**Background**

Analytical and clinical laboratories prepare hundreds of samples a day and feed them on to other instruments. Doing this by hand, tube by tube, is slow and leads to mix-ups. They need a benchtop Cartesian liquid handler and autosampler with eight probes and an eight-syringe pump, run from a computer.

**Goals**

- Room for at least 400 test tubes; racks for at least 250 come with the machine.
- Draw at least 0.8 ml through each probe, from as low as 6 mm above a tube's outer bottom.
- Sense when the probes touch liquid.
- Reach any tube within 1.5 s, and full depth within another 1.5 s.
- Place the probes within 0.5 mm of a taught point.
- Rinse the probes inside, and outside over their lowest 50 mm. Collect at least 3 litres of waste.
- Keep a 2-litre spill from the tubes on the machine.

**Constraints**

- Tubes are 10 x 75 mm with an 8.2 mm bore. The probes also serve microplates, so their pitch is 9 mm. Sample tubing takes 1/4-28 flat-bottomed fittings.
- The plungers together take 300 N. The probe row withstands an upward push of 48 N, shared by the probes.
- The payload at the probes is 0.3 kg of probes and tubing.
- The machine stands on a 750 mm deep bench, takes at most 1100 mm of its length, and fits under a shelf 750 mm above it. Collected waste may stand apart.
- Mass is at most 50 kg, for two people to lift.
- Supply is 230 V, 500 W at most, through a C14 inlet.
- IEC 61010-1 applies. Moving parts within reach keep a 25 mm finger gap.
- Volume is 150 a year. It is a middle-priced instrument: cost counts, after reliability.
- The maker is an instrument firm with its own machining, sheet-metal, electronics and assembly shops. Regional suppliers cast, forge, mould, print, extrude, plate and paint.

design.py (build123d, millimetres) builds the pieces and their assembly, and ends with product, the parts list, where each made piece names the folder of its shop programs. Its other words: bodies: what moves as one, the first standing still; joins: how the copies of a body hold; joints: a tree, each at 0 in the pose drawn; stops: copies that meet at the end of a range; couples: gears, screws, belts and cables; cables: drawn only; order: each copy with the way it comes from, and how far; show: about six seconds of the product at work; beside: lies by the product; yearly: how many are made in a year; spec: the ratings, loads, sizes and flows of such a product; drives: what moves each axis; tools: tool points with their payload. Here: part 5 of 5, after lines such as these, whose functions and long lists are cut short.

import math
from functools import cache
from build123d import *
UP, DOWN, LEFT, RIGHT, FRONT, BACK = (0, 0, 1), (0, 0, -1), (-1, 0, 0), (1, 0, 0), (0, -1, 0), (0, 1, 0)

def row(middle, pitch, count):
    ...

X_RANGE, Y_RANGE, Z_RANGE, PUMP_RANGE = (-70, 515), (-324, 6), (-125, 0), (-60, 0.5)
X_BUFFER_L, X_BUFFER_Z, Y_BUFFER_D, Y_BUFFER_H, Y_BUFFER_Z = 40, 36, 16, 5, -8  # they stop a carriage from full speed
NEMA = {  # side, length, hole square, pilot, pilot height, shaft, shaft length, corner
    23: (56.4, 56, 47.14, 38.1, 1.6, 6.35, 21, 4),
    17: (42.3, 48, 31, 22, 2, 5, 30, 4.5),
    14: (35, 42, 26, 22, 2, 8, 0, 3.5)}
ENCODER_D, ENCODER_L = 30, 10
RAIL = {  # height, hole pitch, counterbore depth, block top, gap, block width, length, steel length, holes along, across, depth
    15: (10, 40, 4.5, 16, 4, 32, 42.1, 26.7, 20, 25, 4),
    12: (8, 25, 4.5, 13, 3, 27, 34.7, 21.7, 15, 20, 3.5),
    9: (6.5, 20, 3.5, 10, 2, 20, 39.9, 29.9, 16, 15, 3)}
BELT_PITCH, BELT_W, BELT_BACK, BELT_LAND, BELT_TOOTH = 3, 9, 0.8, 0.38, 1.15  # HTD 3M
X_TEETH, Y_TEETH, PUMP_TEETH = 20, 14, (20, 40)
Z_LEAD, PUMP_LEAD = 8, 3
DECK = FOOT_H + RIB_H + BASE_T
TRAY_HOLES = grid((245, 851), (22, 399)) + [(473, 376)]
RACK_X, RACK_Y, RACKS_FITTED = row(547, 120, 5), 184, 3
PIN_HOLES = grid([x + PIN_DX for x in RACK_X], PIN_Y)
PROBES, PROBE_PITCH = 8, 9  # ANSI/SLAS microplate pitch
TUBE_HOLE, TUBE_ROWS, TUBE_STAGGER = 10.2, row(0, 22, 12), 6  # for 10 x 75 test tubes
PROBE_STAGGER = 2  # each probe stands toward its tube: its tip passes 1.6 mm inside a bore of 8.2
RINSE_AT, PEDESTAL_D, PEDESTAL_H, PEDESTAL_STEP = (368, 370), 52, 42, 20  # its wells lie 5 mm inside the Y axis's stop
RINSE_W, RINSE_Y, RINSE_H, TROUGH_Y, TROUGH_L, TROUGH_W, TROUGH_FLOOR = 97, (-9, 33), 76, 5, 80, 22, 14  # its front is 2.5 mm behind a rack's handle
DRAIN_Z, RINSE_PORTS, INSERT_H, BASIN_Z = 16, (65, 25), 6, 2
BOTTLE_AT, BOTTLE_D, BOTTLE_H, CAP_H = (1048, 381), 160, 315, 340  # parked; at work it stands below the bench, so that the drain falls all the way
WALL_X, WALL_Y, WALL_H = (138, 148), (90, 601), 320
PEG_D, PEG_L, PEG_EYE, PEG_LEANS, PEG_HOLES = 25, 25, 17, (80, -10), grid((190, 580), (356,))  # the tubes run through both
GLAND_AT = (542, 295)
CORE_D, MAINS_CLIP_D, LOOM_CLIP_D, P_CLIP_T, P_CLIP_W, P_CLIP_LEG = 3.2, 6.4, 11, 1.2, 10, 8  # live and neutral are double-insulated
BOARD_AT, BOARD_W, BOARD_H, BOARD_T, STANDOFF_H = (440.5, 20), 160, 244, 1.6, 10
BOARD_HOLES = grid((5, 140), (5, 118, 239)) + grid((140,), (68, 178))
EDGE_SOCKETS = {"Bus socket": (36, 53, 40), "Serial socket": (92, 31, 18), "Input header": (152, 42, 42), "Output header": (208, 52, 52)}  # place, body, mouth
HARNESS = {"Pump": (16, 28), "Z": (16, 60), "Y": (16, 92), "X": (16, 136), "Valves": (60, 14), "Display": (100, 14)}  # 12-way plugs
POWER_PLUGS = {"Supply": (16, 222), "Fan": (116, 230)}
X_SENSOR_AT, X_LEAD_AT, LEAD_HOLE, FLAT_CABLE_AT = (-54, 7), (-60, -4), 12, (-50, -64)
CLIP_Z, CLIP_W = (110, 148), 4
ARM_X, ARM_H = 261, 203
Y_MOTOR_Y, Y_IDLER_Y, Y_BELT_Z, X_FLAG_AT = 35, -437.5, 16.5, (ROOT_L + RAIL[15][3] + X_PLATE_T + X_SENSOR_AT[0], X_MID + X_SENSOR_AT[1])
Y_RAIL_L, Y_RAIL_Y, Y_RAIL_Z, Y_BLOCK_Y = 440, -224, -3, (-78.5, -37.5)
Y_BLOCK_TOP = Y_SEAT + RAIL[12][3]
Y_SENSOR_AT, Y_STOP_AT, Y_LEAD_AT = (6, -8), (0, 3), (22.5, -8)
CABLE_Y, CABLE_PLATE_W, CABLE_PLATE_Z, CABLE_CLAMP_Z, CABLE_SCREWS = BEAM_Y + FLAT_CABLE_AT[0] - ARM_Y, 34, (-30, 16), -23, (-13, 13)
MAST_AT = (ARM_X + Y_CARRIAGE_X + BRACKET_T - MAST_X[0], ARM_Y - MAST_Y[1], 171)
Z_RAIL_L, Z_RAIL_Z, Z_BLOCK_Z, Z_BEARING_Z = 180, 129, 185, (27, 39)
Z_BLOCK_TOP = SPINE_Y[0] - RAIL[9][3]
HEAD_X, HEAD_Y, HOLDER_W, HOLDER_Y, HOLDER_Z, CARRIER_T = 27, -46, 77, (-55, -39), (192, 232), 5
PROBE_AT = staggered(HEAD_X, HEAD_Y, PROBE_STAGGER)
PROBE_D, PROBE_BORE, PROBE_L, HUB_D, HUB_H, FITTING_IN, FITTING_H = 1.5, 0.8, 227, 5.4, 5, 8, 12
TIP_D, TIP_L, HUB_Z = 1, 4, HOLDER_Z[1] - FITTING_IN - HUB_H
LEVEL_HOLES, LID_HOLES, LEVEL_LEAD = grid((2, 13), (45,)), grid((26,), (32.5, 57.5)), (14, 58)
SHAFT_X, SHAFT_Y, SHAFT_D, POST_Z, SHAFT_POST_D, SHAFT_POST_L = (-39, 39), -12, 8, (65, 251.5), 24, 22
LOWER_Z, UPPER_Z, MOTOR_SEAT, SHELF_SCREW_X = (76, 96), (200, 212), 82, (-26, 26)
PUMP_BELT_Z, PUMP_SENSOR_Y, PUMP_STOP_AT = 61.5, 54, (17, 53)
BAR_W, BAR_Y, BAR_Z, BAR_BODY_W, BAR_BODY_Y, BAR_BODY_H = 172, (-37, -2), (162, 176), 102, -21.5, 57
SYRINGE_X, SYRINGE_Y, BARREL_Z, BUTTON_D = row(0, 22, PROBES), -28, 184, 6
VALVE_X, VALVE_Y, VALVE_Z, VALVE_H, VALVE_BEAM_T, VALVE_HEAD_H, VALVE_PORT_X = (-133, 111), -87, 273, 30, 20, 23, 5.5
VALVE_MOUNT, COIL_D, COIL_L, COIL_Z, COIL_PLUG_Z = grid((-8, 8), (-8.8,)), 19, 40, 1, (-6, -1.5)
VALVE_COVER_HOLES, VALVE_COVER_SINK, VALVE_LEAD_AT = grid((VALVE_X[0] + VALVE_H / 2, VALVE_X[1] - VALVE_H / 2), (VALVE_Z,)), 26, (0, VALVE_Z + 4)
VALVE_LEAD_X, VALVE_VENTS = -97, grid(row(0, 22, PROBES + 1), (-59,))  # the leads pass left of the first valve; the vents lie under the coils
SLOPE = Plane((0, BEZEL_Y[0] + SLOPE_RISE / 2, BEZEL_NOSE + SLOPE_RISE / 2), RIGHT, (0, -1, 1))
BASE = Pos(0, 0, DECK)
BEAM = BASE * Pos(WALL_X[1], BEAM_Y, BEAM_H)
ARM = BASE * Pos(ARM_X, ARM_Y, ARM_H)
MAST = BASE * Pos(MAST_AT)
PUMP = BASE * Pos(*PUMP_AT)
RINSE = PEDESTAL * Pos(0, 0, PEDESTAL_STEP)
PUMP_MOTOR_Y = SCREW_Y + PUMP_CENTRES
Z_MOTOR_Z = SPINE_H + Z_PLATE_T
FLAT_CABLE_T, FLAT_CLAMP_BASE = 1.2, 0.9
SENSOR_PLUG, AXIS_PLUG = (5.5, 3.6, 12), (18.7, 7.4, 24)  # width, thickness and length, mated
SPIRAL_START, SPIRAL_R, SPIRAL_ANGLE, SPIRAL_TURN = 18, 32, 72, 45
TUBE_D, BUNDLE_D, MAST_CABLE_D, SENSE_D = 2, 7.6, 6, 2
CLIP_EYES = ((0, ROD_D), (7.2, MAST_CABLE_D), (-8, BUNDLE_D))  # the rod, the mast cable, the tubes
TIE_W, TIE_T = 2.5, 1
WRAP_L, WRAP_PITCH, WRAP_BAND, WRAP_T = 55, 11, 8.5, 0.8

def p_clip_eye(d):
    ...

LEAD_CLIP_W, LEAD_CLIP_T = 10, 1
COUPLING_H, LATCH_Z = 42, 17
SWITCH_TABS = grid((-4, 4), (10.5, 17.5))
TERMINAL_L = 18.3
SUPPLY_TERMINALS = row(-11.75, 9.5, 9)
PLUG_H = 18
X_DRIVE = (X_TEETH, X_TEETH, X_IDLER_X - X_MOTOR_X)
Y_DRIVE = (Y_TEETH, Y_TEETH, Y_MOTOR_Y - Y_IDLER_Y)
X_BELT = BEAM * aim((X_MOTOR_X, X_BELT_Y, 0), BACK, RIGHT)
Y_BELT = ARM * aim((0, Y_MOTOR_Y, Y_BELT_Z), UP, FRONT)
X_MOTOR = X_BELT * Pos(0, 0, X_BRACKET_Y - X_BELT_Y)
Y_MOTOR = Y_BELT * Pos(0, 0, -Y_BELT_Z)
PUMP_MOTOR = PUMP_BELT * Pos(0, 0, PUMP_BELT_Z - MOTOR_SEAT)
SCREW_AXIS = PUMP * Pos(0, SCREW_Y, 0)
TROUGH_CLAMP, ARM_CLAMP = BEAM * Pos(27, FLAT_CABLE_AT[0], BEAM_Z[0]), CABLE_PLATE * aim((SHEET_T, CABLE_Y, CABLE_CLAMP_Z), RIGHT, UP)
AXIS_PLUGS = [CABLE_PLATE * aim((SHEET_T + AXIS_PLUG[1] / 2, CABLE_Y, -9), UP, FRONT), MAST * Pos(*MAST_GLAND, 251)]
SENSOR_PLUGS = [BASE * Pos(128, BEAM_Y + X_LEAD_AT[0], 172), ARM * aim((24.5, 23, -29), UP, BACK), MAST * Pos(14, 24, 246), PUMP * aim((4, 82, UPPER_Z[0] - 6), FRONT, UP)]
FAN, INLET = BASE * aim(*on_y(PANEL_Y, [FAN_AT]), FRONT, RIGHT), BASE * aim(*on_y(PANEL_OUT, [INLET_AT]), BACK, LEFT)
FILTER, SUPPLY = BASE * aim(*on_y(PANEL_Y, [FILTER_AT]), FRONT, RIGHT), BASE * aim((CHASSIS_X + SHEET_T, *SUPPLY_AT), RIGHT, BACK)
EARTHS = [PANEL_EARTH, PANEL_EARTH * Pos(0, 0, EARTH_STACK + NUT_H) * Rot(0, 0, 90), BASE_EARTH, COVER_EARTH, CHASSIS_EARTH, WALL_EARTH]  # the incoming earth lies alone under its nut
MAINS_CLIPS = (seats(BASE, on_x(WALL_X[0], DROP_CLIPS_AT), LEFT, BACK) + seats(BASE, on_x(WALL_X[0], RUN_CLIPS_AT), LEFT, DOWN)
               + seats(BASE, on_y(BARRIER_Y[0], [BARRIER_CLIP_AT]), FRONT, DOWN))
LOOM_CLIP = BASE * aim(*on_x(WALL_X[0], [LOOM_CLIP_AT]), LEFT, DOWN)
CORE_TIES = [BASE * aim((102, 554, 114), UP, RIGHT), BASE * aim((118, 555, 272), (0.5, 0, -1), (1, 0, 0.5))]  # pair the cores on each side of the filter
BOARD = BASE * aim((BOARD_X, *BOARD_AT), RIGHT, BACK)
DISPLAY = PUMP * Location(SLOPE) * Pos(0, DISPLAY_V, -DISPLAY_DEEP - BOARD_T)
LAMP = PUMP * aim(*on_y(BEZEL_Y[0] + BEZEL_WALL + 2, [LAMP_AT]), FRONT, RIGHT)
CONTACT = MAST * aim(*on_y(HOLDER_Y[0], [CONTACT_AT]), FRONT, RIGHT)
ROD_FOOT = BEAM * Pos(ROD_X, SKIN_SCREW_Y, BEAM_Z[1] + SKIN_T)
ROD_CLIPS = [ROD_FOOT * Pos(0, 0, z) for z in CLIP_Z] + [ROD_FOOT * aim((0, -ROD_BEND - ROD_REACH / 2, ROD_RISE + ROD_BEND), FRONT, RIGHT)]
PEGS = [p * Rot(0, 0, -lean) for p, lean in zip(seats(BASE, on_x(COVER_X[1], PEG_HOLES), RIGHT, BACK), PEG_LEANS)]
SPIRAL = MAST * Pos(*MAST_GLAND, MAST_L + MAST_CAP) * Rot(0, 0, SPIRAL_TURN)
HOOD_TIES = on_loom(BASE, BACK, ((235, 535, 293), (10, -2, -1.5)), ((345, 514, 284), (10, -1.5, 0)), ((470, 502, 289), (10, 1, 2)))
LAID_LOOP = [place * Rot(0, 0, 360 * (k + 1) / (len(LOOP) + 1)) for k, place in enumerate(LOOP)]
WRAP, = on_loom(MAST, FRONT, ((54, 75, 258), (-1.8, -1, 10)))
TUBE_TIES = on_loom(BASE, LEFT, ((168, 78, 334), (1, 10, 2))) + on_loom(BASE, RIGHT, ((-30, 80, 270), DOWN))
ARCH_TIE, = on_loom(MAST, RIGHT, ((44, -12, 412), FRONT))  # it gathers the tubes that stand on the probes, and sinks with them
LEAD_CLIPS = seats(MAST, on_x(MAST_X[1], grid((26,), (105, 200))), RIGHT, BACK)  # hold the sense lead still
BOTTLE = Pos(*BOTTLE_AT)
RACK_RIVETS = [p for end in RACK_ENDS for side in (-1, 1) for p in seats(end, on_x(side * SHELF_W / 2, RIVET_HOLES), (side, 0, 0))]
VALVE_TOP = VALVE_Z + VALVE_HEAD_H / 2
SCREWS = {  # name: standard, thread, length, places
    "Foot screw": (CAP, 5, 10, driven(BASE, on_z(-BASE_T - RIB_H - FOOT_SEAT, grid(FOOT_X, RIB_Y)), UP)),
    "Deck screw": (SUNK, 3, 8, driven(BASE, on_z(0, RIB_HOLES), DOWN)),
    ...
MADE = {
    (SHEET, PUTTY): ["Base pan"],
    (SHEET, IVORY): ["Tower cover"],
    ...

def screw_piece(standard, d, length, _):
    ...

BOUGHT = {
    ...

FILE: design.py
    **{name: {"bought": size} for name, size in {
        "Power lamp": "LED 3", "Standoff": "STANDOFF M3x10", "Bezel insert": "INSERT M4x4", "Beam dowel": "ISO2338 5x16", "Root dowel": "ISO2338 4x12", "Home flag": "ISO2338 2.5x12",
        "End buffer": "FOOT 6x3", "Y buffer": f"FOOT {Y_BUFFER_D}x{Y_BUFFER_H}", "Home buffer": "FOOT 6x2", "Stop pin": "ISO2338 6x16", "Lock nut": "ISO4035 M8x1",
        "Arm dowel": "ISO2338 3x10", "Holder dowel": "ISO2338 3x10", "Post dowel": "ISO2338 3x10", "Rinse dowel": "ISO2338 5x16", "Rinse stud": "STUD M4x16", "Rinse washer": "ISO7089 M4",
        "Rinse nut": "ISO10511 M4", "Tray washer": "NYLON M4", "Contact nut": "ISO4032 M3", "Y bearing outer": "BEARING 695", "Y bearing inner": "BEARING 695",
        "Tray nut": "CLINCH M4", "Chassis nut": "CLINCH M4", "Barrier nut": "CLINCH M4", "Earth stud": "STUD M4x10", "Motor washer": "ISO7089 M4", "Idler block washer": "ISO7089 M4",
        "Display nut": "ISO4032 M3", "Earth nut": "ISO4032 M4", "Inlet nut": "ISO10511 M3", "Fan nut": "ISO10511 M4", "Motor nut": "ISO10511 M4",
        "Z bearing outer": "BEARING 685", "Z bearing inner": "BEARING 685", "Thrust bearing outer": "BEARING 608", "Thrust bearing inner": "BEARING 608",
        "Top bearing outer": "BEARING 626", "Top bearing inner": "BEARING 626"}.items()},
    **{name: screw_piece(*size) for name, size in SCREWS.items()},
}


def one(*names):
    return [f"{name}-1" for name in names]


def nth(name, *numbers):
    return [f"{name}-{k}" for k in numbers]


def every(name, count=None):
    return nth(name, *range(1, (count or len(SCREWS[name][3])) + 1))


def each(*names):
    return [copy for name in names for copy in every(name)]


def spot(place, point=(0, 0, 0)):
    return [round(v, 2) for v in (place * Pos(point)).position]


def heading(place, way=UP):
    return [round(v, 4) for v in (place * Pos(way)).position - place.position]


def put(names, way=None, travel=60):
    names = [names] if isinstance(names, str) else names
    return [{"put": names, **({"from": list(way), "travel": travel} if way else {})}]


def fasten(name, *numbers):
    """Steps that drive screws home, each along its own axis."""
    _, _, length, places = SCREWS[name]
    ways = {}
    for k in numbers or range(1, len(places) + 1):
        ways.setdefault(tuple(heading(places[k - 1])), []).append(f"{name}-{k}")
    return [step for way, names in ways.items() for step in put(names, way, length + 10)]


def group(name, way, travel, *steps):
    return [{"group": name, "steps": [s for part in steps for s in part]}, *put("@" + name, way, travel)]


def wound(names):  # a belt is threaded and looped over its pulleys
    return [{"put": names, "in_place": "wound"}]


def tied(names):
    return [{"put": names, "in_place": "tied"}]


def rack_steps(k):
    ends, count = nth("Rack end", 2 * k + 1, 2 * k + 2), len(RACK_RIVETS) // RACKS_FITTED
    rivets = [step for n in range(k * count, (k + 1) * count, 3) for step in put(nth("Rack rivet", n + 1, n + 2, n + 3), heading(RACK_RIVETS[n]), 20)]
    return group(f"rack {k + 1}", UP, 120, put(ends[0]), put(f"Rack floor-{k + 1}", BACK), put([f"Rack seat-{k + 1}", f"Rack shelf-{k + 1}"], BACK), put(ends[1], BACK), rivets)


def weld_steps(name):
    return [step for k, (x, y) in enumerate(((-1, -1), (1, -1), (1, 1), (-1, 1))) for step in put(f"{name}-{k + 1}", (x, y, 0), 20)]


def earth_steps(k, nut=True):
    way = heading(EARTHS[k - 1])
    return put(f"Earth terminal-{k}", way, 20) + put(f"Earth washer-{k}", way, 20) + (put(f"Earth nut-{k}", way, 20) if nut else fasten("Wall earth screw"))


def probe_steps(k):
    return group(f"probe {k}", UP, PROBE_L + 20, put(f"Probe-{k}"), put(f"Probe hub-{k}", UP, 10))

ORDER = [step for part in (
    put("Base pan-1"), weld_steps("Base weld"), put(every("Tray nut", len(TRAY_HOLES)), DOWN), put("Air screen-1", UP), put(every("Screen rivet", 4), UP, 20),
    put(every("Base rib", 3), DOWN), fasten("Deck screw"), put(every("Rubber foot", 6), DOWN), fasten("Foot screw"),
    group("tray", UP, 60, put("Tray-1"), weld_steps("Tray weld"), put(every("Rack pin", len(PIN_HOLES)) + every("Rinse stud", 2), DOWN)), put(every("Tray washer", len(TRAY_HOLES)), UP), fasten("Tray screw"),
    put("Cover bar-1", UP), fasten("Cover bar screw"), fasten("Base earth screw"), earth_steps(3),
    group("wall", UP, 40, put("Tower wall-1"), put(["Home sensor-1", "X buffer-1"], RIGHT), fasten("Sensor screw", 1, 2), put(["Sensor lead bush-1", "Sensor plug-1"], LEFT),
          put("X motor bracket-1", LEFT), put(every("X bracket washer", 2), LEFT, 10), fasten("X bracket screw"), earth_steps(6, nut=False)),
    fasten("Column screw", 1, 2, 3), fasten("Rib screw", 1, 2),
    group("beam", RIGHT, 40, put("Beam-1"), put(nth("Beam dowel", 1, 2), LEFT), put(nth("Beam dowel", 3, 4), RIGHT), put(every("X rail", 2), FRONT), fasten("X rail screw"),
          put(every("X block", 4), LEFT, 200), put(one("X idler", "X idler stud"), FRONT),
          group("x plate", FRONT, 60, put("X plate-1"), put("Belt anchor-1", BACK), fasten("Anchor screw"), put("Belt jaw-1", UP), fasten("Jaw screw", 1), put(every("Root dowel", 2), FRONT)),
          fasten("X block screw")),
    fasten("Beam screw", 1, 2, 3, 4), group("post", RIGHT, 60, put("Post-1"), put("X buffer-2", LEFT)), fasten("Beam screw", 5, 6, 7, 8), fasten("Column screw", 4, 5), fasten("Rib screw", 3),
    put(one("X motor", "X motor shaft", "X encoder"), FRONT), fasten("X motor screw"), put(nth("Motor washer", 1, 2, 3, 4), BACK), put(nth("Motor nut", 1, 2, 3, 4), BACK), put("X pulley-1", BACK),
    fasten("Pulley set screw", 1), wound(["X belt-1"]), [{"put": ["Belt clamp-1"], "path": [[0, 0, 1], [90, 0, 0], [0, -60, 0]]}], fasten("Clamp screw", 1, 2),
    group("arm", FRONT, 80, put("Arm-1"), put("Y rail-1", RIGHT), fasten("Y rail screw"),
          group("y carriage", BACK, 110, put("Y carriage-1"), put(every("Y block", 2), LEFT), fasten("Y block screw"), put("Home flag-2", BACK), put("Belt jaw-2", RIGHT), fasten("Jaw screw", 2)),
          group("root", BACK, 40, put("Arm root-1"), put(["Home sensor-2", "Stop pin-1", *every("Arm dowel", 2)], FRONT), put("Home buffer-1", FRONT), fasten("Sensor screw", 3, 4), put("Home flag-1", LEFT)), fasten("Arm screw"),
          group("y motor", DOWN, 80, put(one("Y motor", "Y motor shaft", "Y encoder")), put("Y pulley-1", UP), fasten("Pulley set screw", 2), put(one("Y bearing outer", "Y bearing inner"), UP, 20)),
          put("Y bearing cap-1", UP, 40), fasten("Y motor screw"),
          put("Sensor plug-2", RIGHT), put("Cable plate-1", RIGHT), fasten("Cable plate screw"), put(["Arm cable clamp-1", "Axis plug-1"], RIGHT), fasten("Cable clamp screw"),
          group("y idler", FRONT, 60, put("Idler block-1"), put(one("Y idler", "Y idler stud"), UP), put("Y buffer-1", BACK)),
          put(every("Idler block washer", 2), DOWN), put(every("Idler lock washer", 2), DOWN), fasten("Idler block screw"), wound(["Y belt-1"]),
          [{"put": ["Belt clamp-2"], "path": [[1, 0, 0], [0, -70, 0], [0, 0, -8], [40, 0, 0]]}], fasten("Clamp screw", 3, 4), put("Arm cap-1", FRONT), fasten("Arm cap screw")),
    fasten("Wing screw"), put("Mast bracket-1", RIGHT), fasten("Bracket screw"),
    put("Beam hood-1", UP), fasten("Hood screw"), group("trough", DOWN, 60, put("Beam trough-1"), put("Trough cable clamp-1", UP)), fasten("Trough screw"),
    put(every("Duct standoff", 2), BACK), put("Rear duct-1", BACK), fasten("Duct thumb screw"),
    group("cable rod", UP, 40, put("Cable rod-1"), put(every("Cable clip", 2), DOWN, 170), put("Cable clip-3", FRONT, 30), put("Rod foot-1", DOWN), fasten("Rod set screw")), fasten("Rod foot screw"),
    group("mast", RIGHT, 60, put("Spine-1"), put("Z rail-1", FRONT), fasten("Z rail screw"),
          group("z slider", UP, 80, put("Z slider-1"), put("Z block-1", BACK), fasten("Z block screw"), put(["Z nut-1", "Home flag-3"], UP), fasten("Z nut screw")),
          group("z bearing", FRONT, 60, put("Z bearing block-1"), put(one("Z bearing outer", "Z bearing inner"), UP), put("End buffer-1", UP)), fasten("Z bearing screw"),
          group("z motor", UP, 220, put("Z motor plate-1"), put(one("Z motor", "Z lead screw", "Z encoder"), UP, 220), fasten("Z motor screw"), put(["Home sensor-3", "Stop pin-2"], DOWN), put("Home buffer-2", DOWN), fasten("Sensor screw", 5, 6)),
          fasten("Spine head screw"), put("Mast foot-1", DOWN), fasten("Spine foot screw"), put("Mast-1", UP, 310), fasten("Mast foot screw"), fasten("Mast side screw"), put("Nut bar-1", UP, 300),
          put(["Axis plug-2", "Sensor plug-3"], UP),
          group("mast cap", UP, 40, put("Mast cap-1"), put("Mast gland-1", UP), put("Gland nut-1", DOWN)), fasten("Mast cap screw"),
          put("Level housing-1", RIGHT), fasten("Level housing screw"), put("Level board-1", FRONT), fasten("Level board screw"), put("Level lid-1", FRONT), fasten("Lid screw"), put(every("Lead clip", 2), RIGHT, 20),
          put("Probe guide-1", UP, 20), fasten("Guide screw"), group("probe carrier", FRONT, 60, put("Probe carrier-1"), put(every("Holder dowel", 2), FRONT)), fasten("Tongue screw"),
          put("Probe holder-1", FRONT), fasten("Holder screw")),
    fasten("Mast clamp screw"),
    *[probe_steps(k) for k in range(1, PROBES + 1)], put(every("Probe fitting", PROBES), UP, 20),
    group("contact", FRONT, 30, put("Contact screw-1"), put("Contact nut-1", BACK, 20), put("Contact terminal-1", BACK, 20)),
    group("pump", LEFT, 160, put("Pump plate-1"), put("Lead bush-1", BACK), put(every("Post dowel", 4), FRONT), put(every("Shaft foot", 2) + every("Shaft post", 2), FRONT), fasten("Post screw"),
          group("pump drive", BACK, 80, put("Lower shelf-1"), put(["Thrust bearing outer-1", "Thrust bearing inner-1"], UP), put(["Thrust bearing outer-2", "Thrust bearing inner-2"], UP),
                put("Bearing retainer-1", UP), fasten("Retainer screw"), put("End buffer-2", UP), put("Pump lead screw-1", UP), put("Pulley spacer-1", DOWN), put("Screw pulley-1", DOWN),
                put("Lock nut-1", DOWN), put("Lock nut-2", DOWN), fasten("Pulley set screw", 4), put(one("Pump motor", "Pump motor shaft", "Pump encoder"), UP), fasten("Pump motor screw"),
                put(nth("Motor washer", 5, 6, 7, 8), DOWN), put(nth("Motor nut", 5, 6, 7, 8), DOWN), put("Pump pulley-1", DOWN), fasten("Pulley set screw", 3), wound(["Pump belt-1"]),
                group("nut carrier", UP, 80, put("Nut carrier-1"), put(["Pump nut-1", "Home flag-4"], UP), fasten("Pump nut screw")),
                group("upper shelf", UP, 40, put("Upper shelf-1"), put(one("Top bearing outer", "Top bearing inner"), DOWN), put(["Home sensor-4", "Stop pin-3"], DOWN), put("Home buffer-3", DOWN), fasten("Sensor screw", 7, 8))),
          fasten("Shelf screw"), put("Sensor plug-4", BACK)),
    fasten("Pump screw"),
    group("bezel", FRONT, 160, put("Bezel-1"), put("Bezel return-1", BACK), put(every("Bezel insert", 3), DOWN), put("Power lamp-1", BACK, 20), fasten("Display screw"),
          *[put(names, heading(DISPLAY, DOWN), 30) for names in (every("Display spacer", 4), "Display board-1", every("Display nut", 4))],
          put("Display window-1", heading(DISPLAY)), put("Keypad-1", heading(DISPLAY))),
    fasten("Bezel screw"),
    group("plunger bar", FRONT, 60, put("Plunger bar-1"), put(nth("Guide bush", 1, 2), DOWN), put(nth("Guide bush", 3, 4), UP)),
    put(every("Guide shaft", 2), UP, 220), fasten("Shaft set screw"), fasten("Blade screw"),
    group("valves", UP, 60, put("Valve beam-1"), put(nth("Valve", 1, 3, 5, 7), FRONT), put(nth("Valve", 2, 4, 6, 8), FRONT, 70), fasten("Valve screw"), put(every("Syringe barrel", PROBES) + every("Syringe plunger", PROBES), DOWN)),
    fasten("Valve beam screw"), fasten("Plunger set screw"), put("Valve cover-1", FRONT, 80), fasten("Valve cover screw"), put(every("Valve fitting", 2 * PROBES), UP, 20),
    put(["Loom clip-1", *every("Mains clip", 5)], LEFT, 20), fasten("Clip screw", 1, 2, 3, 4, 5, 6),  # with their wires laid in
    group("chassis", UP, 300, put("Chassis-1"), put(nth("Chassis nut", 1, 2, 3), UP), put(nth("Chassis nut", 4, 5), FRONT), put(every("Standoff", len(BOARD_HOLES)), LEFT),
          put("Earth stud-2", RIGHT), earth_steps(5), group("barrier", RIGHT, 40, put("Mains barrier-1"), put("Barrier nut-1", BACK)), put(every("Barrier rivet", 2), RIGHT, 20),
          put(one("Power supply", "Supply terminals", "Terminal cover"), RIGHT), fasten("Supply screw"),
          group("controller", RIGHT, 40, put("Controller board-1"), put(one(*EDGE_SOCKETS) + every("Harness plug", len(HARNESS)) + every("Power plug", len(POWER_PLUGS)), RIGHT)), fasten("Board screw")),
    fasten("Chassis screw"), put("Mains clip-6", FRONT, 20), fasten("Clip screw", 7),
    group("rear panel", BACK, 60, put("Rear panel-1"), put(one("Fan frame", "Fan rotor"), FRONT), put("Fan guard-1", BACK), put(nth("Fan nut", 1, 2), LEFT, 20), put(nth("Fan nut", 3, 4), RIGHT, 20), fasten("Fan screw"),
          put(["Line filter-1", *every("Filter terminals", 2)], FRONT), fasten("Filter screw"), put("Mains inlet-1", BACK), fasten("Inlet screw"), put(every("Inlet nut", 2), FRONT),
          fasten("Earth screw"), earth_steps(1), earth_steps(2)),
    fasten("Panel screw"), tied(every("Core tie", 2)), put(["Output plug-1", *every("Jack screw", 4)], BACK), put("Tower gland-1", RIGHT), put("Gland nut-2", LEFT, 20),
    group("cover", UP, 400, put("Tower cover-1"), put("Earth stud-1", LEFT), earth_steps(4), put(every("Peg", 2), RIGHT), fasten("Peg screw")),
    *[fasten("Cover screw", k) for k in (1, 2, 3)], fasten("Cover screw", 4, 5, 6), tied(every("Loom tie", len(HOOD_TIES)) + every("Tube tie", 3)), wound(["Spiral wrap-1"]),
    group("pedestal", UP, 30, put("Rinse pedestal-1"), put(every("Rinse dowel", 2), UP)), put(every("Rinse washer", 2), UP, 30), put(every("Rinse nut", 2), UP, 30),
    group("rinse station", UP, 20, put("Rinse body-1"), put("Rinse insert-1", UP, 80), put(every("Port plug", 2), LEFT), put("Hose barb-1", BACK)),
    *[rack_steps(k) for k in range(RACKS_FITTED)],
    put(one("Waste bottle", "Bottle cap", "Bottle coupling", "Coupling latch"), UP),
) for step in part]

BODIES = {
    "frame": ["Base pan-1"],
    "arm": every("X block", 4) + every("Root dowel", 2) + nth("Clamp screw", 1, 2) + nth("Sensor screw", 3, 4) + ["Home sensor-2", "Sensor plug-2", "Y buffer-1"]
    + every("Idler block washer", 2) + every("Idler lock washer", 2) + every("Arm dowel", 2) + one("Y bearing cap", "Y bearing outer", "Cable plate", "Arm cable clamp", "Axis plug", "Jaw screw")
    + one("X plate", "Belt anchor", "Belt jaw", "Belt clamp", "Stop pin", "Arm root", "Arm", "Arm cap", "Y rail", "Y motor", "Y encoder", "Idler block", "Y idler stud", "Y belt", "Home flag", "Home buffer")
    + each("X block screw", "Anchor screw", "Wing screw", "Arm screw", "Y motor screw", "Y rail screw", "Idler block screw", "Arm cap screw", "Cable plate screw", "Cable clamp screw"),
    "mast": every("Y block", 2) + nth("Clamp screw", 3, 4) + nth("Sensor screw", 5, 6) + ["Belt jaw-2", "Belt clamp-2", "Home flag-2", "Home sensor-3", "End buffer-1", "Stop pin-2", "Home buffer-2"]
    + ["Jaw screw-2", "Axis plug-2", "Sensor plug-3", "Spiral wrap-1"] + every("Lead clip", 2)
    + one("Y carriage", "Mast bracket", "Nut bar", "Mast", "Mast cap", "Mast gland", "Mast foot", "Probe guide", "Spine", "Z rail", "Z bearing block", "Z bearing outer", "Z motor plate",
          "Z motor", "Z encoder", "Gland nut", "Level housing", "Level board", "Level lid")
    + each("Y block screw", "Bracket screw", "Mast clamp screw", "Spine foot screw", "Spine head screw", "Z rail screw", "Z bearing screw", "Z motor screw", "Mast foot screw",
           "Mast side screw", "Mast cap screw", "Guide screw", "Level housing screw", "Level board screw", "Lid screw"),
    "head": one("Z block", "Z nut", "Z slider", "Probe carrier", "Probe holder") + ["Home flag-3", "Tube tie-3"] + every("Probe", PROBES) + every("Probe hub", PROBES) + every("Probe fitting", PROBES)
    + every("Holder dowel", 2) + one("Contact terminal", "Contact nut") + each("Z block screw", "Z nut screw", "Tongue screw", "Holder screw", "Contact screw"),
    "plunger bar": one("Pump nut", "Nut carrier", "Plunger bar") + ["Home flag-4"] + every("Guide bush", 4) + every("Syringe plunger", PROBES) + each("Pump nut screw", "Blade screw", "Plunger set screw"),
    "x rotor": one("X motor shaft", "X pulley", "Pulley set screw"),
    "x idler": one("X idler"),
    "y rotor": one("Y motor shaft", "Y pulley", "Y bearing inner") + ["Pulley set screw-2"],
    "y idler": one("Y idler"),
    "z rotor": one("Z lead screw", "Z bearing inner"),
    "pump rotor": one("Pump motor shaft", "Pump pulley") + ["Pulley set screw-3"],
    "pump screw": one("Pump lead screw", "Pulley spacer", "Screw pulley", "Top bearing inner") + every("Lock nut", 2) + every("Thrust bearing inner", 2) + ["Pulley set screw-4"],
    "fan": one("Fan rotor"),
}


def joined(how, holder, names):
    return [[name, holder, how] for name in names]


JOINS = (joined("press", "Beam-1", every("Beam dowel", 4)) + joined("press", "X plate-1", every("Root dowel", 2)) + joined("press", "Plunger bar-1", every("Guide bush", 4))
         + joined("press", "Chassis-1", every("Standoff", len(BOARD_HOLES)) + every("Chassis nut", 5)) + joined("press", "Base pan-1", every("Tray nut", len(TRAY_HOLES))) + [["Earth stud-1", "Tower cover-1", "press"]]
         + [["Earth stud-2", "Chassis-1", "press"], ["Barrier nut-1", "Mains barrier-1", "press"]] + joined("glue", "Mast-1", every("Lead clip", 2))
         + joined("weld", "Base pan-1", every("Base weld", 4)) + joined("weld", "Tray-1", every("Tray weld", 4)) + joined("press", "Tray-1", every("Rack pin", len(PIN_HOLES)) + every("Rinse stud", 2))
         + joined("press", "Rinse pedestal-1", every("Rinse dowel", 2)) + joined("press", "Arm root-1", every("Arm dowel", 2)) + joined("press", "Probe carrier-1", every("Holder dowel", 2))
         + joined("press", "Pump plate-1", every("Post dowel", 4))
         + joined("press", "Bezel-1", every("Bezel insert", 3))  # knurled and melted in
         + [[f"Home flag-{k + 1}", holder, "press"] for k, holder in enumerate(one("Arm root", "Y carriage", "Z slider", "Nut carrier"))]
         + [[name, holder, "glue"] for name, holder in zip(every("X buffer", 2) + one("Y buffer") + every("End buffer", 2), one("Tower wall", "Post", "Idler block", "Z bearing block", "Bearing retainer"))]
         + [[f"Stop pin-{k + 1}", holder, "press"] for k, holder in enumerate(one("Arm root", "Z motor plate", "Upper shelf"))] + [[f"Home buffer-{k}", f"Stop pin-{k}", "glue"] for k in (1, 2, 3)]
         + [["Z bearing outer-1", "Z bearing block-1", "press"], ["Top bearing outer-1", "Upper shelf-1", "press"]]
         + [["Y bearing inner-1", "Y motor shaft-1", "press"]]  # by a sleeve on the inner ring, with the anvil under the shaft's tail
         + [["Z bearing inner-1", "Z lead screw-1", "press"], ["Top bearing inner-1", "Pump lead screw-1", "press"]]  # push fits, in which the journals float lengthwise
         + joined("glue", "Bezel-1", one("Bezel return", "Keypad", "Display window", "Power lamp")) + [["Trough cable clamp-1", "Beam trough-1", "glue"]]
         + [[f"Probe hub-{k}", f"Probe-{k}", "weld"] for k in range(1, PROBES + 1)]  # by laser round the tube's end, without filler; the seat is then lapped and passivated
         + joined("solder", "Controller board-1", one(*EDGE_SOCKETS) + every("Harness plug", len(HARNESS)) + every("Power plug", len(POWER_PLUGS)))
         + [["Output plug-1", "Output header-1", "snap"], ["Lead bush-1", "Pump plate-1", "press"], ["Sensor lead bush-1", "Tower wall-1", "press"]]
         + [["Rinse body-1", "Rinse pedestal-1", "rests"], ["Rinse insert-1", "Rinse body-1", "rests"]]
         + joined("rests", "Tray-1", every("Rack end", 2 * RACKS_FITTED)) + joined("clamp", "Cable rod-1", every("Cable clip", len(ROD_CLIPS))))


def slide(name, on, moves, at, axis, span, **words):
    return {"name": name, "type": "slide", "on": on, "moves": moves, "at": at, "axis": list(axis), "range": list(span), **words}


def spindle(body, on, place):
    return {"name": body, "type": "hinge", "on": on, "moves": body, "at": spot(place), "axis": heading(place)}


OVER_WELLS = {"X": RINSE_AT[0] - MAST_AT[0] - HEAD_X, "Y": RINSE_AT[1] + TROUGH_Y - MAST_AT[1] - HEAD_Y}
PROBE_TIPS = spot(MAST, (HEAD_X, HEAD_Y, HUB_Z + HUB_H - PROBE_L))
JOINTS = [slide("X", "frame", "arm", spot(BEAM, (ARM_X - WALL_X[1], -RAIL[15][3], 0)), RIGHT, X_RANGE),
          slide("Y", "arm", "mast", spot(ARM, (Y_BLOCK_TOP, sum(Y_BLOCK_Y) / 2, Y_RAIL_Z)), BACK, Y_RANGE),
          slide("Z", "mast", "head", spot(MAST, (0, Z_BLOCK_TOP, Z_BLOCK_Z)), UP, Z_RANGE, after=OVER_WELLS),
          slide("pump", "frame", "plunger bar", spot(PUMP, (0, SHAFT_Y, BAR_Z[0] + BAR_BODY_H / 2)), UP, PUMP_RANGE),
          spindle("x rotor", "frame", X_MOTOR), spindle("x idler", "frame", X_BELT * Pos(X_DRIVE[2], 0, 0)), spindle("y rotor", "arm", Y_MOTOR), spindle("y idler", "arm", Y_BELT * Pos(Y_DRIVE[2], 0, 0)),
          spindle("z rotor", "mast", MAST * Pos(0, 0, Z_MOTOR_Z)), spindle("pump rotor", "frame", PUMP * Pos(0, PUMP_MOTOR_Y, MOTOR_SEAT)), spindle("pump screw", "frame", SCREW_AXIS * Pos(0, 0, LOWER_Z[1])),
          spindle("fan", "frame", FAN * Pos(0, 0, 12))]
STOPS = [{"joint": joint, "at": at, "between": pair} for joint, at, pair in (
    ("X", X_RANGE[0], ["X plate-1", "X buffer-1"]), ("X", X_RANGE[1], ["X plate-1", "X buffer-2"]),
    ("Y", Y_RANGE[0], ["Y carriage-1", "Y buffer-1"]), ("Y", Y_RANGE[1], ["Y carriage-1", "Home buffer-1"]),
    ("Z", Z_RANGE[0], ["Z slider-1", "End buffer-1"]), ("Z", Z_RANGE[1], ["Z slider-1", "Home buffer-2"]),
    ("pump", PUMP_RANGE[0], ["Nut carrier-1", "End buffer-2"]), ("pump", PUMP_RANGE[1], ["Nut carrier-1", "Home buffer-3"]))]
COUPLES = [{"follows": "x rotor", "drive": "X", "ratio": 360 / (X_TEETH * BELT_PITCH), "between": ["X pulley-1", "Belt jaw-1"], "belt": "X belt-1"},
           {"follows": "x idler", "drive": "x rotor", "ratio": 1, "between": ["X idler-1", "X pulley-1"], "belt": "X belt-1"},
           {"follows": "y rotor", "drive": "Y", "ratio": 360 / (Y_TEETH * BELT_PITCH), "between": ["Y pulley-1", "Belt jaw-2"], "belt": "Y belt-1"},
           {"follows": "y idler", "drive": "y rotor", "ratio": 1, "between": ["Y idler-1", "Y pulley-1"], "belt": "Y belt-1"},
           {"follows": "z rotor", "drive": "Z", "ratio": -360 / Z_LEAD, "between": ["Z lead screw-1", "Z nut-1"], "unit": True},
           {"follows": "pump screw", "drive": "pump", "ratio": -360 / PUMP_LEAD, "between": ["Pump lead screw-1", "Pump nut-1"], "unit": True},
           {"follows": "pump rotor", "drive": "pump screw", "ratio": PUMP_TEETH[1] / PUMP_TEETH[0], "between": ["Pump pulley-1", "Screw pulley-1"], "belt": "Pump belt-1"}]
# At the drivers' currents the motors give 0.82, 0.53, 0.16 and 0.69 N m: 86 N on X, 79 on Y, 81 on Z, and 910 on the pump's nut, of which its bushes take 190.
# At 15 mm/s the pump's motor turns 600 rpm and still gives 0.48 N m; 300 N on the plungers ask 0.29.
# Z and the pump have a second, low current: Z goes down into the tubes with 19 N, under the 33 N at which a probe buckles, and the pump works small syringes with 165 N.
# An encoder stops any axis that stalls.
# Without power the pump's screw locks itself, and the Z motor's detent torque is three times what the laden head turns back.
DRIVES = [{"joint": "X", "by": one("X motor", "X motor shaft"), "rated": 49, "peak": 80, "speed": 500},
          {"joint": "Y", "by": one("Y motor", "Y motor shaft"), "rated": 69, "peak": 76, "speed": 350},
          {"joint": "Z", "by": one("Z motor", "Z lead screw"), "rated": 48, "peak": 80, "speed": 125},
          {"joint": "pump", "by": one("Pump motor", "Pump motor shaft"), "rated": 300, "peak": 500, "speed": 15}]


def run(body, place, *points):
    """Points of a cable on one body, each (x, y, z) or ((x, y, z), direction)."""
    return [[body, spot(place, p[0]), heading(place, p[1])] if len(p) == 2 else [body, spot(place, p)] for p in points]


def fixed(*points):
    return run("frame", BASE, *points)


def cable(d, finish, *runs):
    return {"d": d, "finish": finish, "through": [point for part in runs for point in part]}


def from_plug(name, along_plug=0):
    u, v = {**HARNESS, **POWER_PLUGS}[name]
    return run("frame", BOARD, ((u, v + along_plug, BOARD_T + PLUG_H), UP))


def from_supply(k):
    """A wire's end on the supply's kth screw, under the cover."""
    return run("frame", SUPPLY, *[((x, SUPPLY_TERMINALS[k], 18.5), RIGHT) for x in (102.3, 107)], (117, SUPPLY_TERMINALS[k], 30))


def at_plug(body, place, size, top, inward, across=0):
    """A lead's end in the top or the foot of an in-line plug."""
    return run(body, place, ((across, 0, size[2] * top), DOWN if top == inward else UP))


def in_clip(place, d, u, v, way=BACK):
    """Through a P-clip, so far off the middle of its eye."""
    x, z = p_clip_eye(d)
    return run("frame", place, *[((x + u, way[1] * y, z + v), way) for y in row(0, P_CLIP_W, 2)])


def in_loom(u, v):
    return in_clip(LOOM_CLIP, LOOM_CLIP_D, u, v)


def to_supply(first, u, v, k):
    """Through the mains clips from the first given, along the wall and the barrier, to the supply's kth screw."""
    y = SUPPLY_TERMINALS[k]
    return ([p for clip in MAINS_CLIPS[first:-1] for p in in_clip(clip, MAINS_CLIP_D, u, v)] + in_clip(MAINS_CLIPS[-1], MAINS_CLIP_D, u, -v, FRONT)
            + run("frame", SUPPLY, ((116, y, 32), DOWN), ((102.3, y, 18.5), LEFT)))


def held(body, places, u, v=0, span=(-TIE_W / 2, TIE_W / 2)):
    """Through ties, clips or a wrap, so far off their middle."""
    return [p for place in places for p in run(body, place, *[((u, v, z), UP) for z in span])]


def in_loop(u, v=0):
    """Along the free loop, so far off its middle."""
    return [p for place in LAID_LOOP for p in run("mast", place, ((u, v, 0), UP))]


def strand(k, radius):
    """Where the kth of eight lies in its bundle."""
    return radius * math.cos(2 * math.pi * k / PROBES), radius * math.sin(2 * math.pi * k / PROBES)


def valve_lead(k):
    (u, v), x, left = strand(k, 2.2), SYRINGE_X[k], VALVE_LEAD_X
    z, groove, front = VALVE_LEAD_AT[1] + v, u + 5 - VALVE_BEAM_T, 2 * SYRINGE_Y + VALVE_BEAM_T - COIL_L - 3
    return cable(1.2, GREY, from_plug("Valves", 2 * k - 7), fixed((104 + u, 490, 80 + v)), in_loom(-2.7 - v, -u), fixed((112 + u, 300, 185 + v), (95 + u, 200, 265 + v)),
                 run("frame", PUMP, ((-u, 20, z), FRONT), ((-u, -7, z), FRONT), ((-9, groove, z), LEFT), ((left + 8, groove, z), LEFT), ((left - u, -24, z), FRONT), ((left - u, front + 7, z), FRONT),
                     ((left + 8, front - 1 - u, z), RIGHT), ((x - 6, front - 1 - u, z), RIGHT), ((x, front, VALVE_Z + COIL_PLUG_Z[1]), DOWN)))


STRAND_R = (BUNDLE_D - TUBE_D) / 2
CABLE_AT, BUNDLE_AT = BUNDLE_D / 2, -MAST_CABLE_D / 2  # in a tie or the wrap


def from_valve(k, side):
    """Out of the valve's left or right port, and over toward that end of the row."""
    (u, v), x, top = strand(k, STRAND_R), SYRINGE_X[k] + side * VALVE_PORT_X, VALVE_TOP + FITTING_H
    return run("frame", PUMP, ((x, SYRINGE_Y, VALVE_TOP - FITTING_IN + 0.5), UP), ((x, SYRINGE_Y, top), UP), (0.65 * x + side * 32, SYRINGE_Y + 5 * side + u, top + 22 + 2 * (PROBES / 2 - side * (k - 3.5))))


def inlet_tube(k):
    """It hangs behind the valves' left end, away from the arm. Its free end lies on the bench; at work it dips into the user's solvent bottle."""
    u, v = strand(k, STRAND_R)
    return cable(TUBE_D, "white plastic", from_valve(k, -1), fixed(((-28 + v, 58 + u / 2, 326 + u), (-1, 4, -1))), held("frame", TUBE_TIES[1:], u, v),
                 fixed(((-28 + v, 82 + u, 40), DOWN), ((-45 + 5 * k, 20, 1 - DECK), FRONT)))


def transfer_tube(k):
    """Through both pegs, then with the mast's cable over the hood, the rod and the loop to the wrap; the arch from there to the probe has the slack for Z."""
    (u, v), (probe_x, probe_y) = strand(k, STRAND_R), PROBE_AT[k]
    return cable(TUBE_D, "white plastic", from_valve(k, 1), held("frame", TUBE_TIES[:1], u, v),
                 run("frame", PEGS[0], *[((u, y, PEG_EYE + v), BACK) for y in row(0, PEG_D, 2)]), fixed((167 + v, 400, 362 - u), ((167 + v, 545, 396 - u), BACK)),
                 run("frame", PEGS[1], *[((-u, -y, PEG_EYE + v), FRONT) for y in row(0, PEG_D, 2)]),
                 held("frame", HOOD_TIES, BUNDLE_AT + u, v), run("frame", ROD_FOOT, (u - 22, v - 22, 60 - u)), held("frame", ROD_CLIPS, CLIP_EYES[2][0] + u, v, (0, CLIP_W)),
                 in_loop(BUNDLE_AT + u, v), held("mast", [WRAP], BUNDLE_AT + u, v, (0, WRAP_L)), held("head", [ARCH_TIE], v, u),
                 run("head", MAST, (34 + (probe_x - HEAD_X) / 4, -56 + v, 345), ((probe_x, probe_y, HOLDER_Z[1] + FITTING_H + 2), DOWN), ((probe_x, probe_y, HUB_Z + HUB_H + 0.5), DOWN)))


def earth(k, inward):
    """A wire's end in the sleeve of the kth earth terminal."""
    return run("frame", EARTHS[k - 1], ((0, TERMINAL_L, 2.5), FRONT if inward else BACK))


def spiral_point(angle):
    a = math.radians(angle)
    return (SPIRAL_R * (1 - math.cos(a)), 0, SPIRAL_START + SPIRAL_R * math.sin(a)), (-math.sin(a), 0, -math.cos(a))


# Mains, 100-240 V, 500 W: inlet with a T 5 A fuse in the live core, its two-pole switch, line filter, supply.
# From the filter the cores run in clips down the wall's rear corner and along its foot, apart from the low-voltage leads; a tie or clip near each end keeps a loose core off them.
# The earth goes to its own stud on the rear panel, and from there to the supply, the base and the tower's wall; the paint is masked under each ring.
# The bare chassis is screwed metal to metal to the rear panel and the supply's case, and earths the barrier and, by a lead, the cover.
# +24 V, 14.6 A, from the supply to the controller ("Supply" plug, 10 A fuse), where each branch has a fuse for its wire: fan 0.5 A, valves 1 A, outputs 0.5 A,
# and the four motor drivers 5 A, through the stop relay and a soft-start switch.
# +5 V, 1 A, from the controller's regulator: processor, encoders, home sensors, display and level boards.
# X: stepper 1.9 A rms, driver U2; encoder and home sensor; three leads from the "X" plug.
# Y: stepper 1.6 A rms, driver U3; encoder and home sensor; two flat cables from the "Y" plug, which roll in the beam's trough between two clamps, to a plug on the arm.
# Z: stepper 0.85 A rms, driver U4; encoder, home sensor and level board; the black cable from the "Z" plug, over the rod to a plug under the mast's cap.
# Pump: stepper 1.6 A rms, driver U5; encoder and home sensor; three leads from the "Pump" plug. Each motor, encoder, sensor and valve has a plug of its own.
# Eight valves: 24 V and 0.11 A for 0.1 s, then held from 9 V with 0.34 W each; a low-side switch each, eight twin leads from the "Valves" plug.
# Fan, 0.1 A: "Fan" plug. Display, lamp and keys: "Display" plug. The stop relay's drive and return both run through the keypad:
# the stop key, a break in either or the processor drops it, which cuts the drivers' supply until the start key is pressed.
# Liquid: inlet tube, valve, syringe, and with the valve switched over, transfer tube and probe; rinse station, hose, vented bottle.
GREY, BLACK, LIVE, NEUTRAL, GROUND = "grey plastic", "black rubber", "brown plastic", "blue plastic", "#9ab52a plastic"
PAIR, TRIO = ((1.25, "red plastic"), (-1.25, "black plastic")), ((1, "red plastic"), (0, "white plastic"), (-1, "black plastic"))
CABLES = [
    *[cable(2.4, colour, run("frame", INLET, ((-side * 7, -15.5, -29), DOWN), ((-side * 6, -2.5, -44), BACK), ((-side * 4, SWITCH_TABS[0][1], -29), UP))) for side, colour in ((1, LIVE), (-1, NEUTRAL))],
    *[cable(CORE_D, colour, run("frame", INLET, ((-side * 4, SWITCH_TABS[1][1], -29), DOWN)), held("frame", CORE_TIES[:1], side * CORE_D / 2), run("frame", FILTER, ((side * 8, -65, 18.4), BACK)))
      for side, colour in ((1, LIVE), (-1, NEUTRAL))],
    *[cable(CORE_D, colour, run("frame", FILTER, ((side * 8, 65, 18.4), BACK), ((side * 5.5 + 4, 78, 32), (0.3, 0, 1))), held("frame", CORE_TIES[1:], side * CORE_D / 2),
            fixed(((131, 568.5 + side * CORE_D / 2, 245), (0.3, 0.1, -1))), to_supply(0, side * CORE_D / 2, 0, k))
      for k, (side, colour) in enumerate(((1, LIVE), (-1, NEUTRAL)))],
    cable(2.4, GROUND, run("frame", INLET, ((0, -11.5, -29), DOWN)), fixed((114, 552, 70), (126, 585, 74)), earth(1, True)),
    cable(2.4, GROUND, earth(2, False), fixed(((95, 580, 32), FRONT), (118, 548, 52)), to_supply(3, 0, 2, 2)),
    cable(2.4, GROUND, earth(2, False), fixed((84, 580, 22), (80, 535, 14), (94, 522, 6)), earth(3, True)),
    cable(2.4, GROUND, earth(3, False), fixed((106, 520, 8), (132, 528, 10)), earth(6, True)),
    cable(2.4, GROUND, earth(5, False), fixed(((26, 562, 45), DOWN), ((22, 540, 24), FRONT), ((18, 518, 45), UP)), earth(4, True)),
    *[cable(2.6, colour, from_supply(k), fixed((78 + shift, 432, 130), (82 + shift, 436, 225)), run("frame", BOARD, ((POWER_PLUGS["Supply"][0], POWER_PLUGS["Supply"][1] + shift, BOARD_T + PLUG_H), DOWN)))
      for k, shift, colour in ((5, 1.5, BLACK), (6, -1.5, "red plastic"))],
    *[cable(1.2, colour, from_plug("Fan", shift), fixed((76 + shift, 560, 268)), run("frame", FAN, ((shift - 25, -38, 25), DOWN))) for shift, colour in PAIR],
    cable(4, GREY, from_plug("X", 6), fixed((84, 464, 160)), run("frame", X_MOTOR, ((0, NEMA[23][0] / 2, -48), FRONT))),
    cable(3, GREY, from_plug("X"), fixed((110, 452, 160), (128, 458, 190)), run("frame", X_MOTOR, ((ENCODER_D / 2 + 2, 0, -61), LEFT))),
    cable(2.4, GREY, from_plug("X", -6), fixed((112, 468, 146)), at_plug("frame", SENSOR_PLUGS[0], SENSOR_PLUG, False, True)),
    *[cable(1, colour, at_plug("frame", SENSOR_PLUGS[0], SENSOR_PLUG, True, False, s),
            run("frame", BEAM, *[((x, X_LEAD_AT[0] + s, X_LEAD_AT[1]), RIGHT) for x in (-12, 0)], ((5, X_SENSOR_AT[0] + s / 2, X_SENSOR_AT[1] - 3.15), UP))) for s, colour in TRIO],
    *[cable(FLAT_CABLE_T, "#d9d5c8 plastic", from_plug("Y", s), fixed((95, 475 + s, 118)),
            run("frame", BEAM, *[((x, FLAT_CABLE_AT[0] + s, z), RIGHT) for x, z in ((-12, FLAT_CABLE_AT[1]), (2, FLAT_CABLE_AT[1]), (20, -67.5), (422, -67.5))]),
            run("arm", ARM, ((42, CABLE_Y + s, -39), LEFT)), run("arm", ARM_CLAMP, *[((u, -s, FLAT_CLAMP_BASE + FLAT_CABLE_T / 2), RIGHT) for u in (-7, 7)]),
            at_plug("arm", AXIS_PLUGS[0], AXIS_PLUG, False, True, -s)) for s in (-5, 5)],
    *[cable(d, GREY, at_plug("arm", AXIS_PLUGS[0], AXIS_PLUG, True, False, s), run("arm", ARM, ((x - 6, 22 - s, 24), (1, -1, 0)), ((x, 18, 10), DOWN), ((x, 18, -26), DOWN)), end) for d, s, x, end in (
        (3, -4, 50, run("arm", ARM, ((NEMA[17][0] / 2, Y_MOTOR_Y - 11, -43), LEFT))),
        (1.6, 0, 47, run("arm", ARM, (34, 19, -50), ((ENCODER_D / 2 + 2, Y_MOTOR_Y - 4, -53), LEFT))),
        (1.6, 4, 44, run("arm", ARM, (34, 19, -37)) + at_plug("arm", SENSOR_PLUGS[1], SENSOR_PLUG, False, True)))],
    *[cable(1, colour, at_plug("arm", SENSOR_PLUGS[1], SENSOR_PLUG, True, False, s), run("arm", ARM, *[((Y_LEAD_AT[0] + 1, y, s - 8), FRONT) for y in (13, -2)], ((18, -8.5, s - 8), LEFT), ((12, -8.5, s - 8), LEFT)))
      for s, colour in TRIO],
    cable(MAST_CABLE_D, BLACK, from_plug("Z"), fixed((92, 448, 104), (108, 436, 200), (95, 480, 285), ((130, *GLAND_AT), RIGHT), ((185, *GLAND_AT), RIGHT)),
          held("frame", HOOD_TIES, CABLE_AT), run("frame", ROD_FOOT, (-12, -22, 50)), held("frame", ROD_CLIPS, CLIP_EYES[1][0], 0, (0, CLIP_W)),
          in_loop(CABLE_AT), held("mast", [WRAP], CABLE_AT, 0, (0, WRAP_L)),
          run("mast", SPIRAL, ((48, 0, 42), (-1, 0, 1)), *[spiral_point(a) for a in (SPIRAL_ANGLE, SPIRAL_ANGLE / 2, 0)]),
          at_plug("mast", AXIS_PLUGS[1], AXIS_PLUG, True, True)),
    cable(3, GREY, at_plug("mast", AXIS_PLUGS[1], AXIS_PLUG, False, False), run("mast", MAST, ((0, NEMA[14][0] / 2, 241), FRONT))),

    cable(1.6, GREY, at_plug("mast", AXIS_PLUGS[1], AXIS_PLUG, False, False, -6), run("mast", MAST, ((-12, 27, 245), LEFT), ((-17, 25, 252), UP), (-14, 24, 278), ((0, ENCODER_D / 2 + 2, 283), FRONT))),
    cable(1.6, GREY, at_plug("mast", AXIS_PLUGS[1], AXIS_PLUG, False, False, 3), run("mast", MAST, ((8, 31, 245), RIGHT), ((12.5, 31, 252), UP), ((13, 29, 265), (0, -1, 1))),
          at_plug("mast", SENSOR_PLUGS[2], SENSOR_PLUG, True, True)),
    *[cable(1, colour, at_plug("mast", SENSOR_PLUGS[2], SENSOR_PLUG, False, False, s), run("mast", MAST, ((15.5 + s, 26, 236), DOWN), ((16 + s, 16, 223), FRONT), ((16 + s, -12, 222), FRONT), ((5.95, -22 - s, 221.5), LEFT)))
      for s, colour in TRIO],
    cable(1.6, GREY, at_plug("mast", AXIS_PLUGS[1], AXIS_PLUG, False, False, 7),
          run("mast", MAST, ((15.5, 30, 238), DOWN), ((15, 26, 90), DOWN), ((15, LEVEL_LEAD[0], 66), DOWN), ((22, *LEVEL_LEAD), RIGHT), (34, 8, 56), ((44, 14.4, 54), BACK))),
    cable(SENSE_D, BLACK, run("mast", MAST, ((44, 14.4, 36), FRONT), ((37, 6, 26), DOWN), ((60, 8, 4), RIGHT), ((92, 18, 44), UP), ((60, 26, 80), LEFT)),
          *[run("mast", clip, *[((0, y, LEAD_CLIP_T + SENSE_D / 2), BACK) for y in (-3, 3)]) for clip in LEAD_CLIPS],
          held("mast", [WRAP], 2, 4.5, (0, WRAP_L)), held("head", [ARCH_TIE], 0), run("head", MAST, (22, -62, 345)),
          run("head", CONTACT, ((0, TERMINAL_L + 12, 2.5), FRONT), ((0, TERMINAL_L, 2.5), FRONT))),
    cable(4, GREY, from_plug("Pump", 5), fixed((100, 462, 76)), in_loom(1.2, 3.2), fixed((102, 260, 122)), run("frame", PUMP, ((10, PUMP_MOTOR_Y + NEMA[23][0] / 2, MOTOR_SEAT + 48), FRONT))),
    cable(3, GREY, from_plug("Pump"), fixed((106, 464, 72)), in_loom(4, 0), fixed((122, 320, 118), (80, 230, 150)), run("frame", PUMP_MOTOR, ((-ENCODER_D / 2 - 2, 0, -61), RIGHT))),
    cable(2.4, GREY, from_plug("Pump", -5), fixed((106, 470, 74)), in_loom(1.3, 0), fixed((98, 260, 178)), at_plug("frame", SENSOR_PLUGS[3], SENSOR_PLUG, False, True)),
    *[cable(1, colour, at_plug("frame", SENSOR_PLUGS[3], SENSOR_PLUG, True, False, s), run("frame", PUMP, ((4, PUMP_SENSOR_Y + 3.15, UPPER_Z[0] - 6 + s), FRONT))) for s, colour in TRIO],
    *[valve_lead(k) for k in range(PROBES)],
    cable(4, GREY, from_plug("Display"), fixed((110, 508, 76)), in_loom(1.2, -3.2), fixed((126, 300, 185), (112, 200, 290)), run("frame", DISPLAY, ((16, -8, 0), UP))),
    cable(0.3, GREY, run("frame", PUMP * Location(SLOPE), ((0, -24.5, -1), DOWN), (0, -23, -9)), run("frame", DISPLAY, (-4, -25, -2), ((-8, -17, -1), BACK))),
    *[cable(1, colour, run("frame", LAMP, ((shift, 0, -4), DOWN)), run("frame", DISPLAY, ((-26 - shift, -10, 0), UP))) for shift, colour in PAIR],
    *[inlet_tube(k) for k in range(PROBES)],
    *[transfer_tube(k) for k in range(PROBES)],
    cable(10, "clear", run("frame", RINSE, ((0, RINSE_Y[1] + 8, DRAIN_Z), BACK), ((0, RINSE_Y[1] + 25, DRAIN_Z), BACK)),
          fixed((410, 490, 45), (500, 565, 85), (630, 605, 135), (750, 607, 222), (803, 593, 267), (866, 548, 296), (940, 490, 345), (995, 438, 376)),
          run("frame", BOTTLE, ((-12, 14, CAP_H + 70), (1, -1.1, -1.2)), ((0, 0, CAP_H + COUPLING_H - 6), DOWN), ((0, 0, CAP_H + 28), DOWN))),
]

SAMPLE_X, SAMPLE_Y = RACK_X[-1] - PROBE_TIPS[0], RACK_Y + TUBE_ROWS[2] - PROBE_TIPS[1]
SHOW = [{"move": {"X": SAMPLE_X, "Y": SAMPLE_Y}, "seconds": 1.1}, {"move": {"Z": -95}, "seconds": 0.8}, {"move": {"pump": -18}, "seconds": 1.2}, {"move": {"Z": 0}, "seconds": 0.8},
        {"move": OVER_WELLS, "seconds": 1.1}, {"move": {"Z": -122}, "seconds": 1}, {"move": {"pump": 0}, "seconds": 1.2}, {"move": {"Z": 0}, "seconds": 1}]

product = {
    "name": "215 Multiple Probe liquid handler",
    "yearly": 150,
    "pieces": {**{name: {"folder": name.lower().replace(" ", "_"), "material": material, "finish": finish}
                  for (material, finish), names in MADE.items() for name in names}, **BOUGHT},
    "bodies": BODIES, "joins": JOINS, "joints": JOINTS, "stops": STOPS, "couples": COUPLES, "drives": DRIVES,
    "tools": [{"on": "Probe holder-1", "at": PROBE_TIPS, "payload_kg": 0.3}],
    "cables": CABLES, "order": ORDER, "show": SHOW,
    "beside": one("Waste bottle", "Bottle cap", "Bottle coupling", "Coupling latch"),
    "spec": {"grams": 43000,
             "volts": 230, "watts": 500,
             "loads": [{"on": "Probe holder-1", "newtons": 48, "way": list(UP)}, {"on": "Plunger bar-1", "newtons": 300, "way": list(DOWN)}],
             "flows": [{"of": "water", "bar": 0, "in": spot(RINSE, (PROBE_PITCH / 2, TROUGH_Y + PROBE_STAGGER / 2, RINSE_H - 20)), "out": spot(RINSE, (0, RINSE_Y[1] + 20, DRAIN_Z)), "bore": 4}]},
}
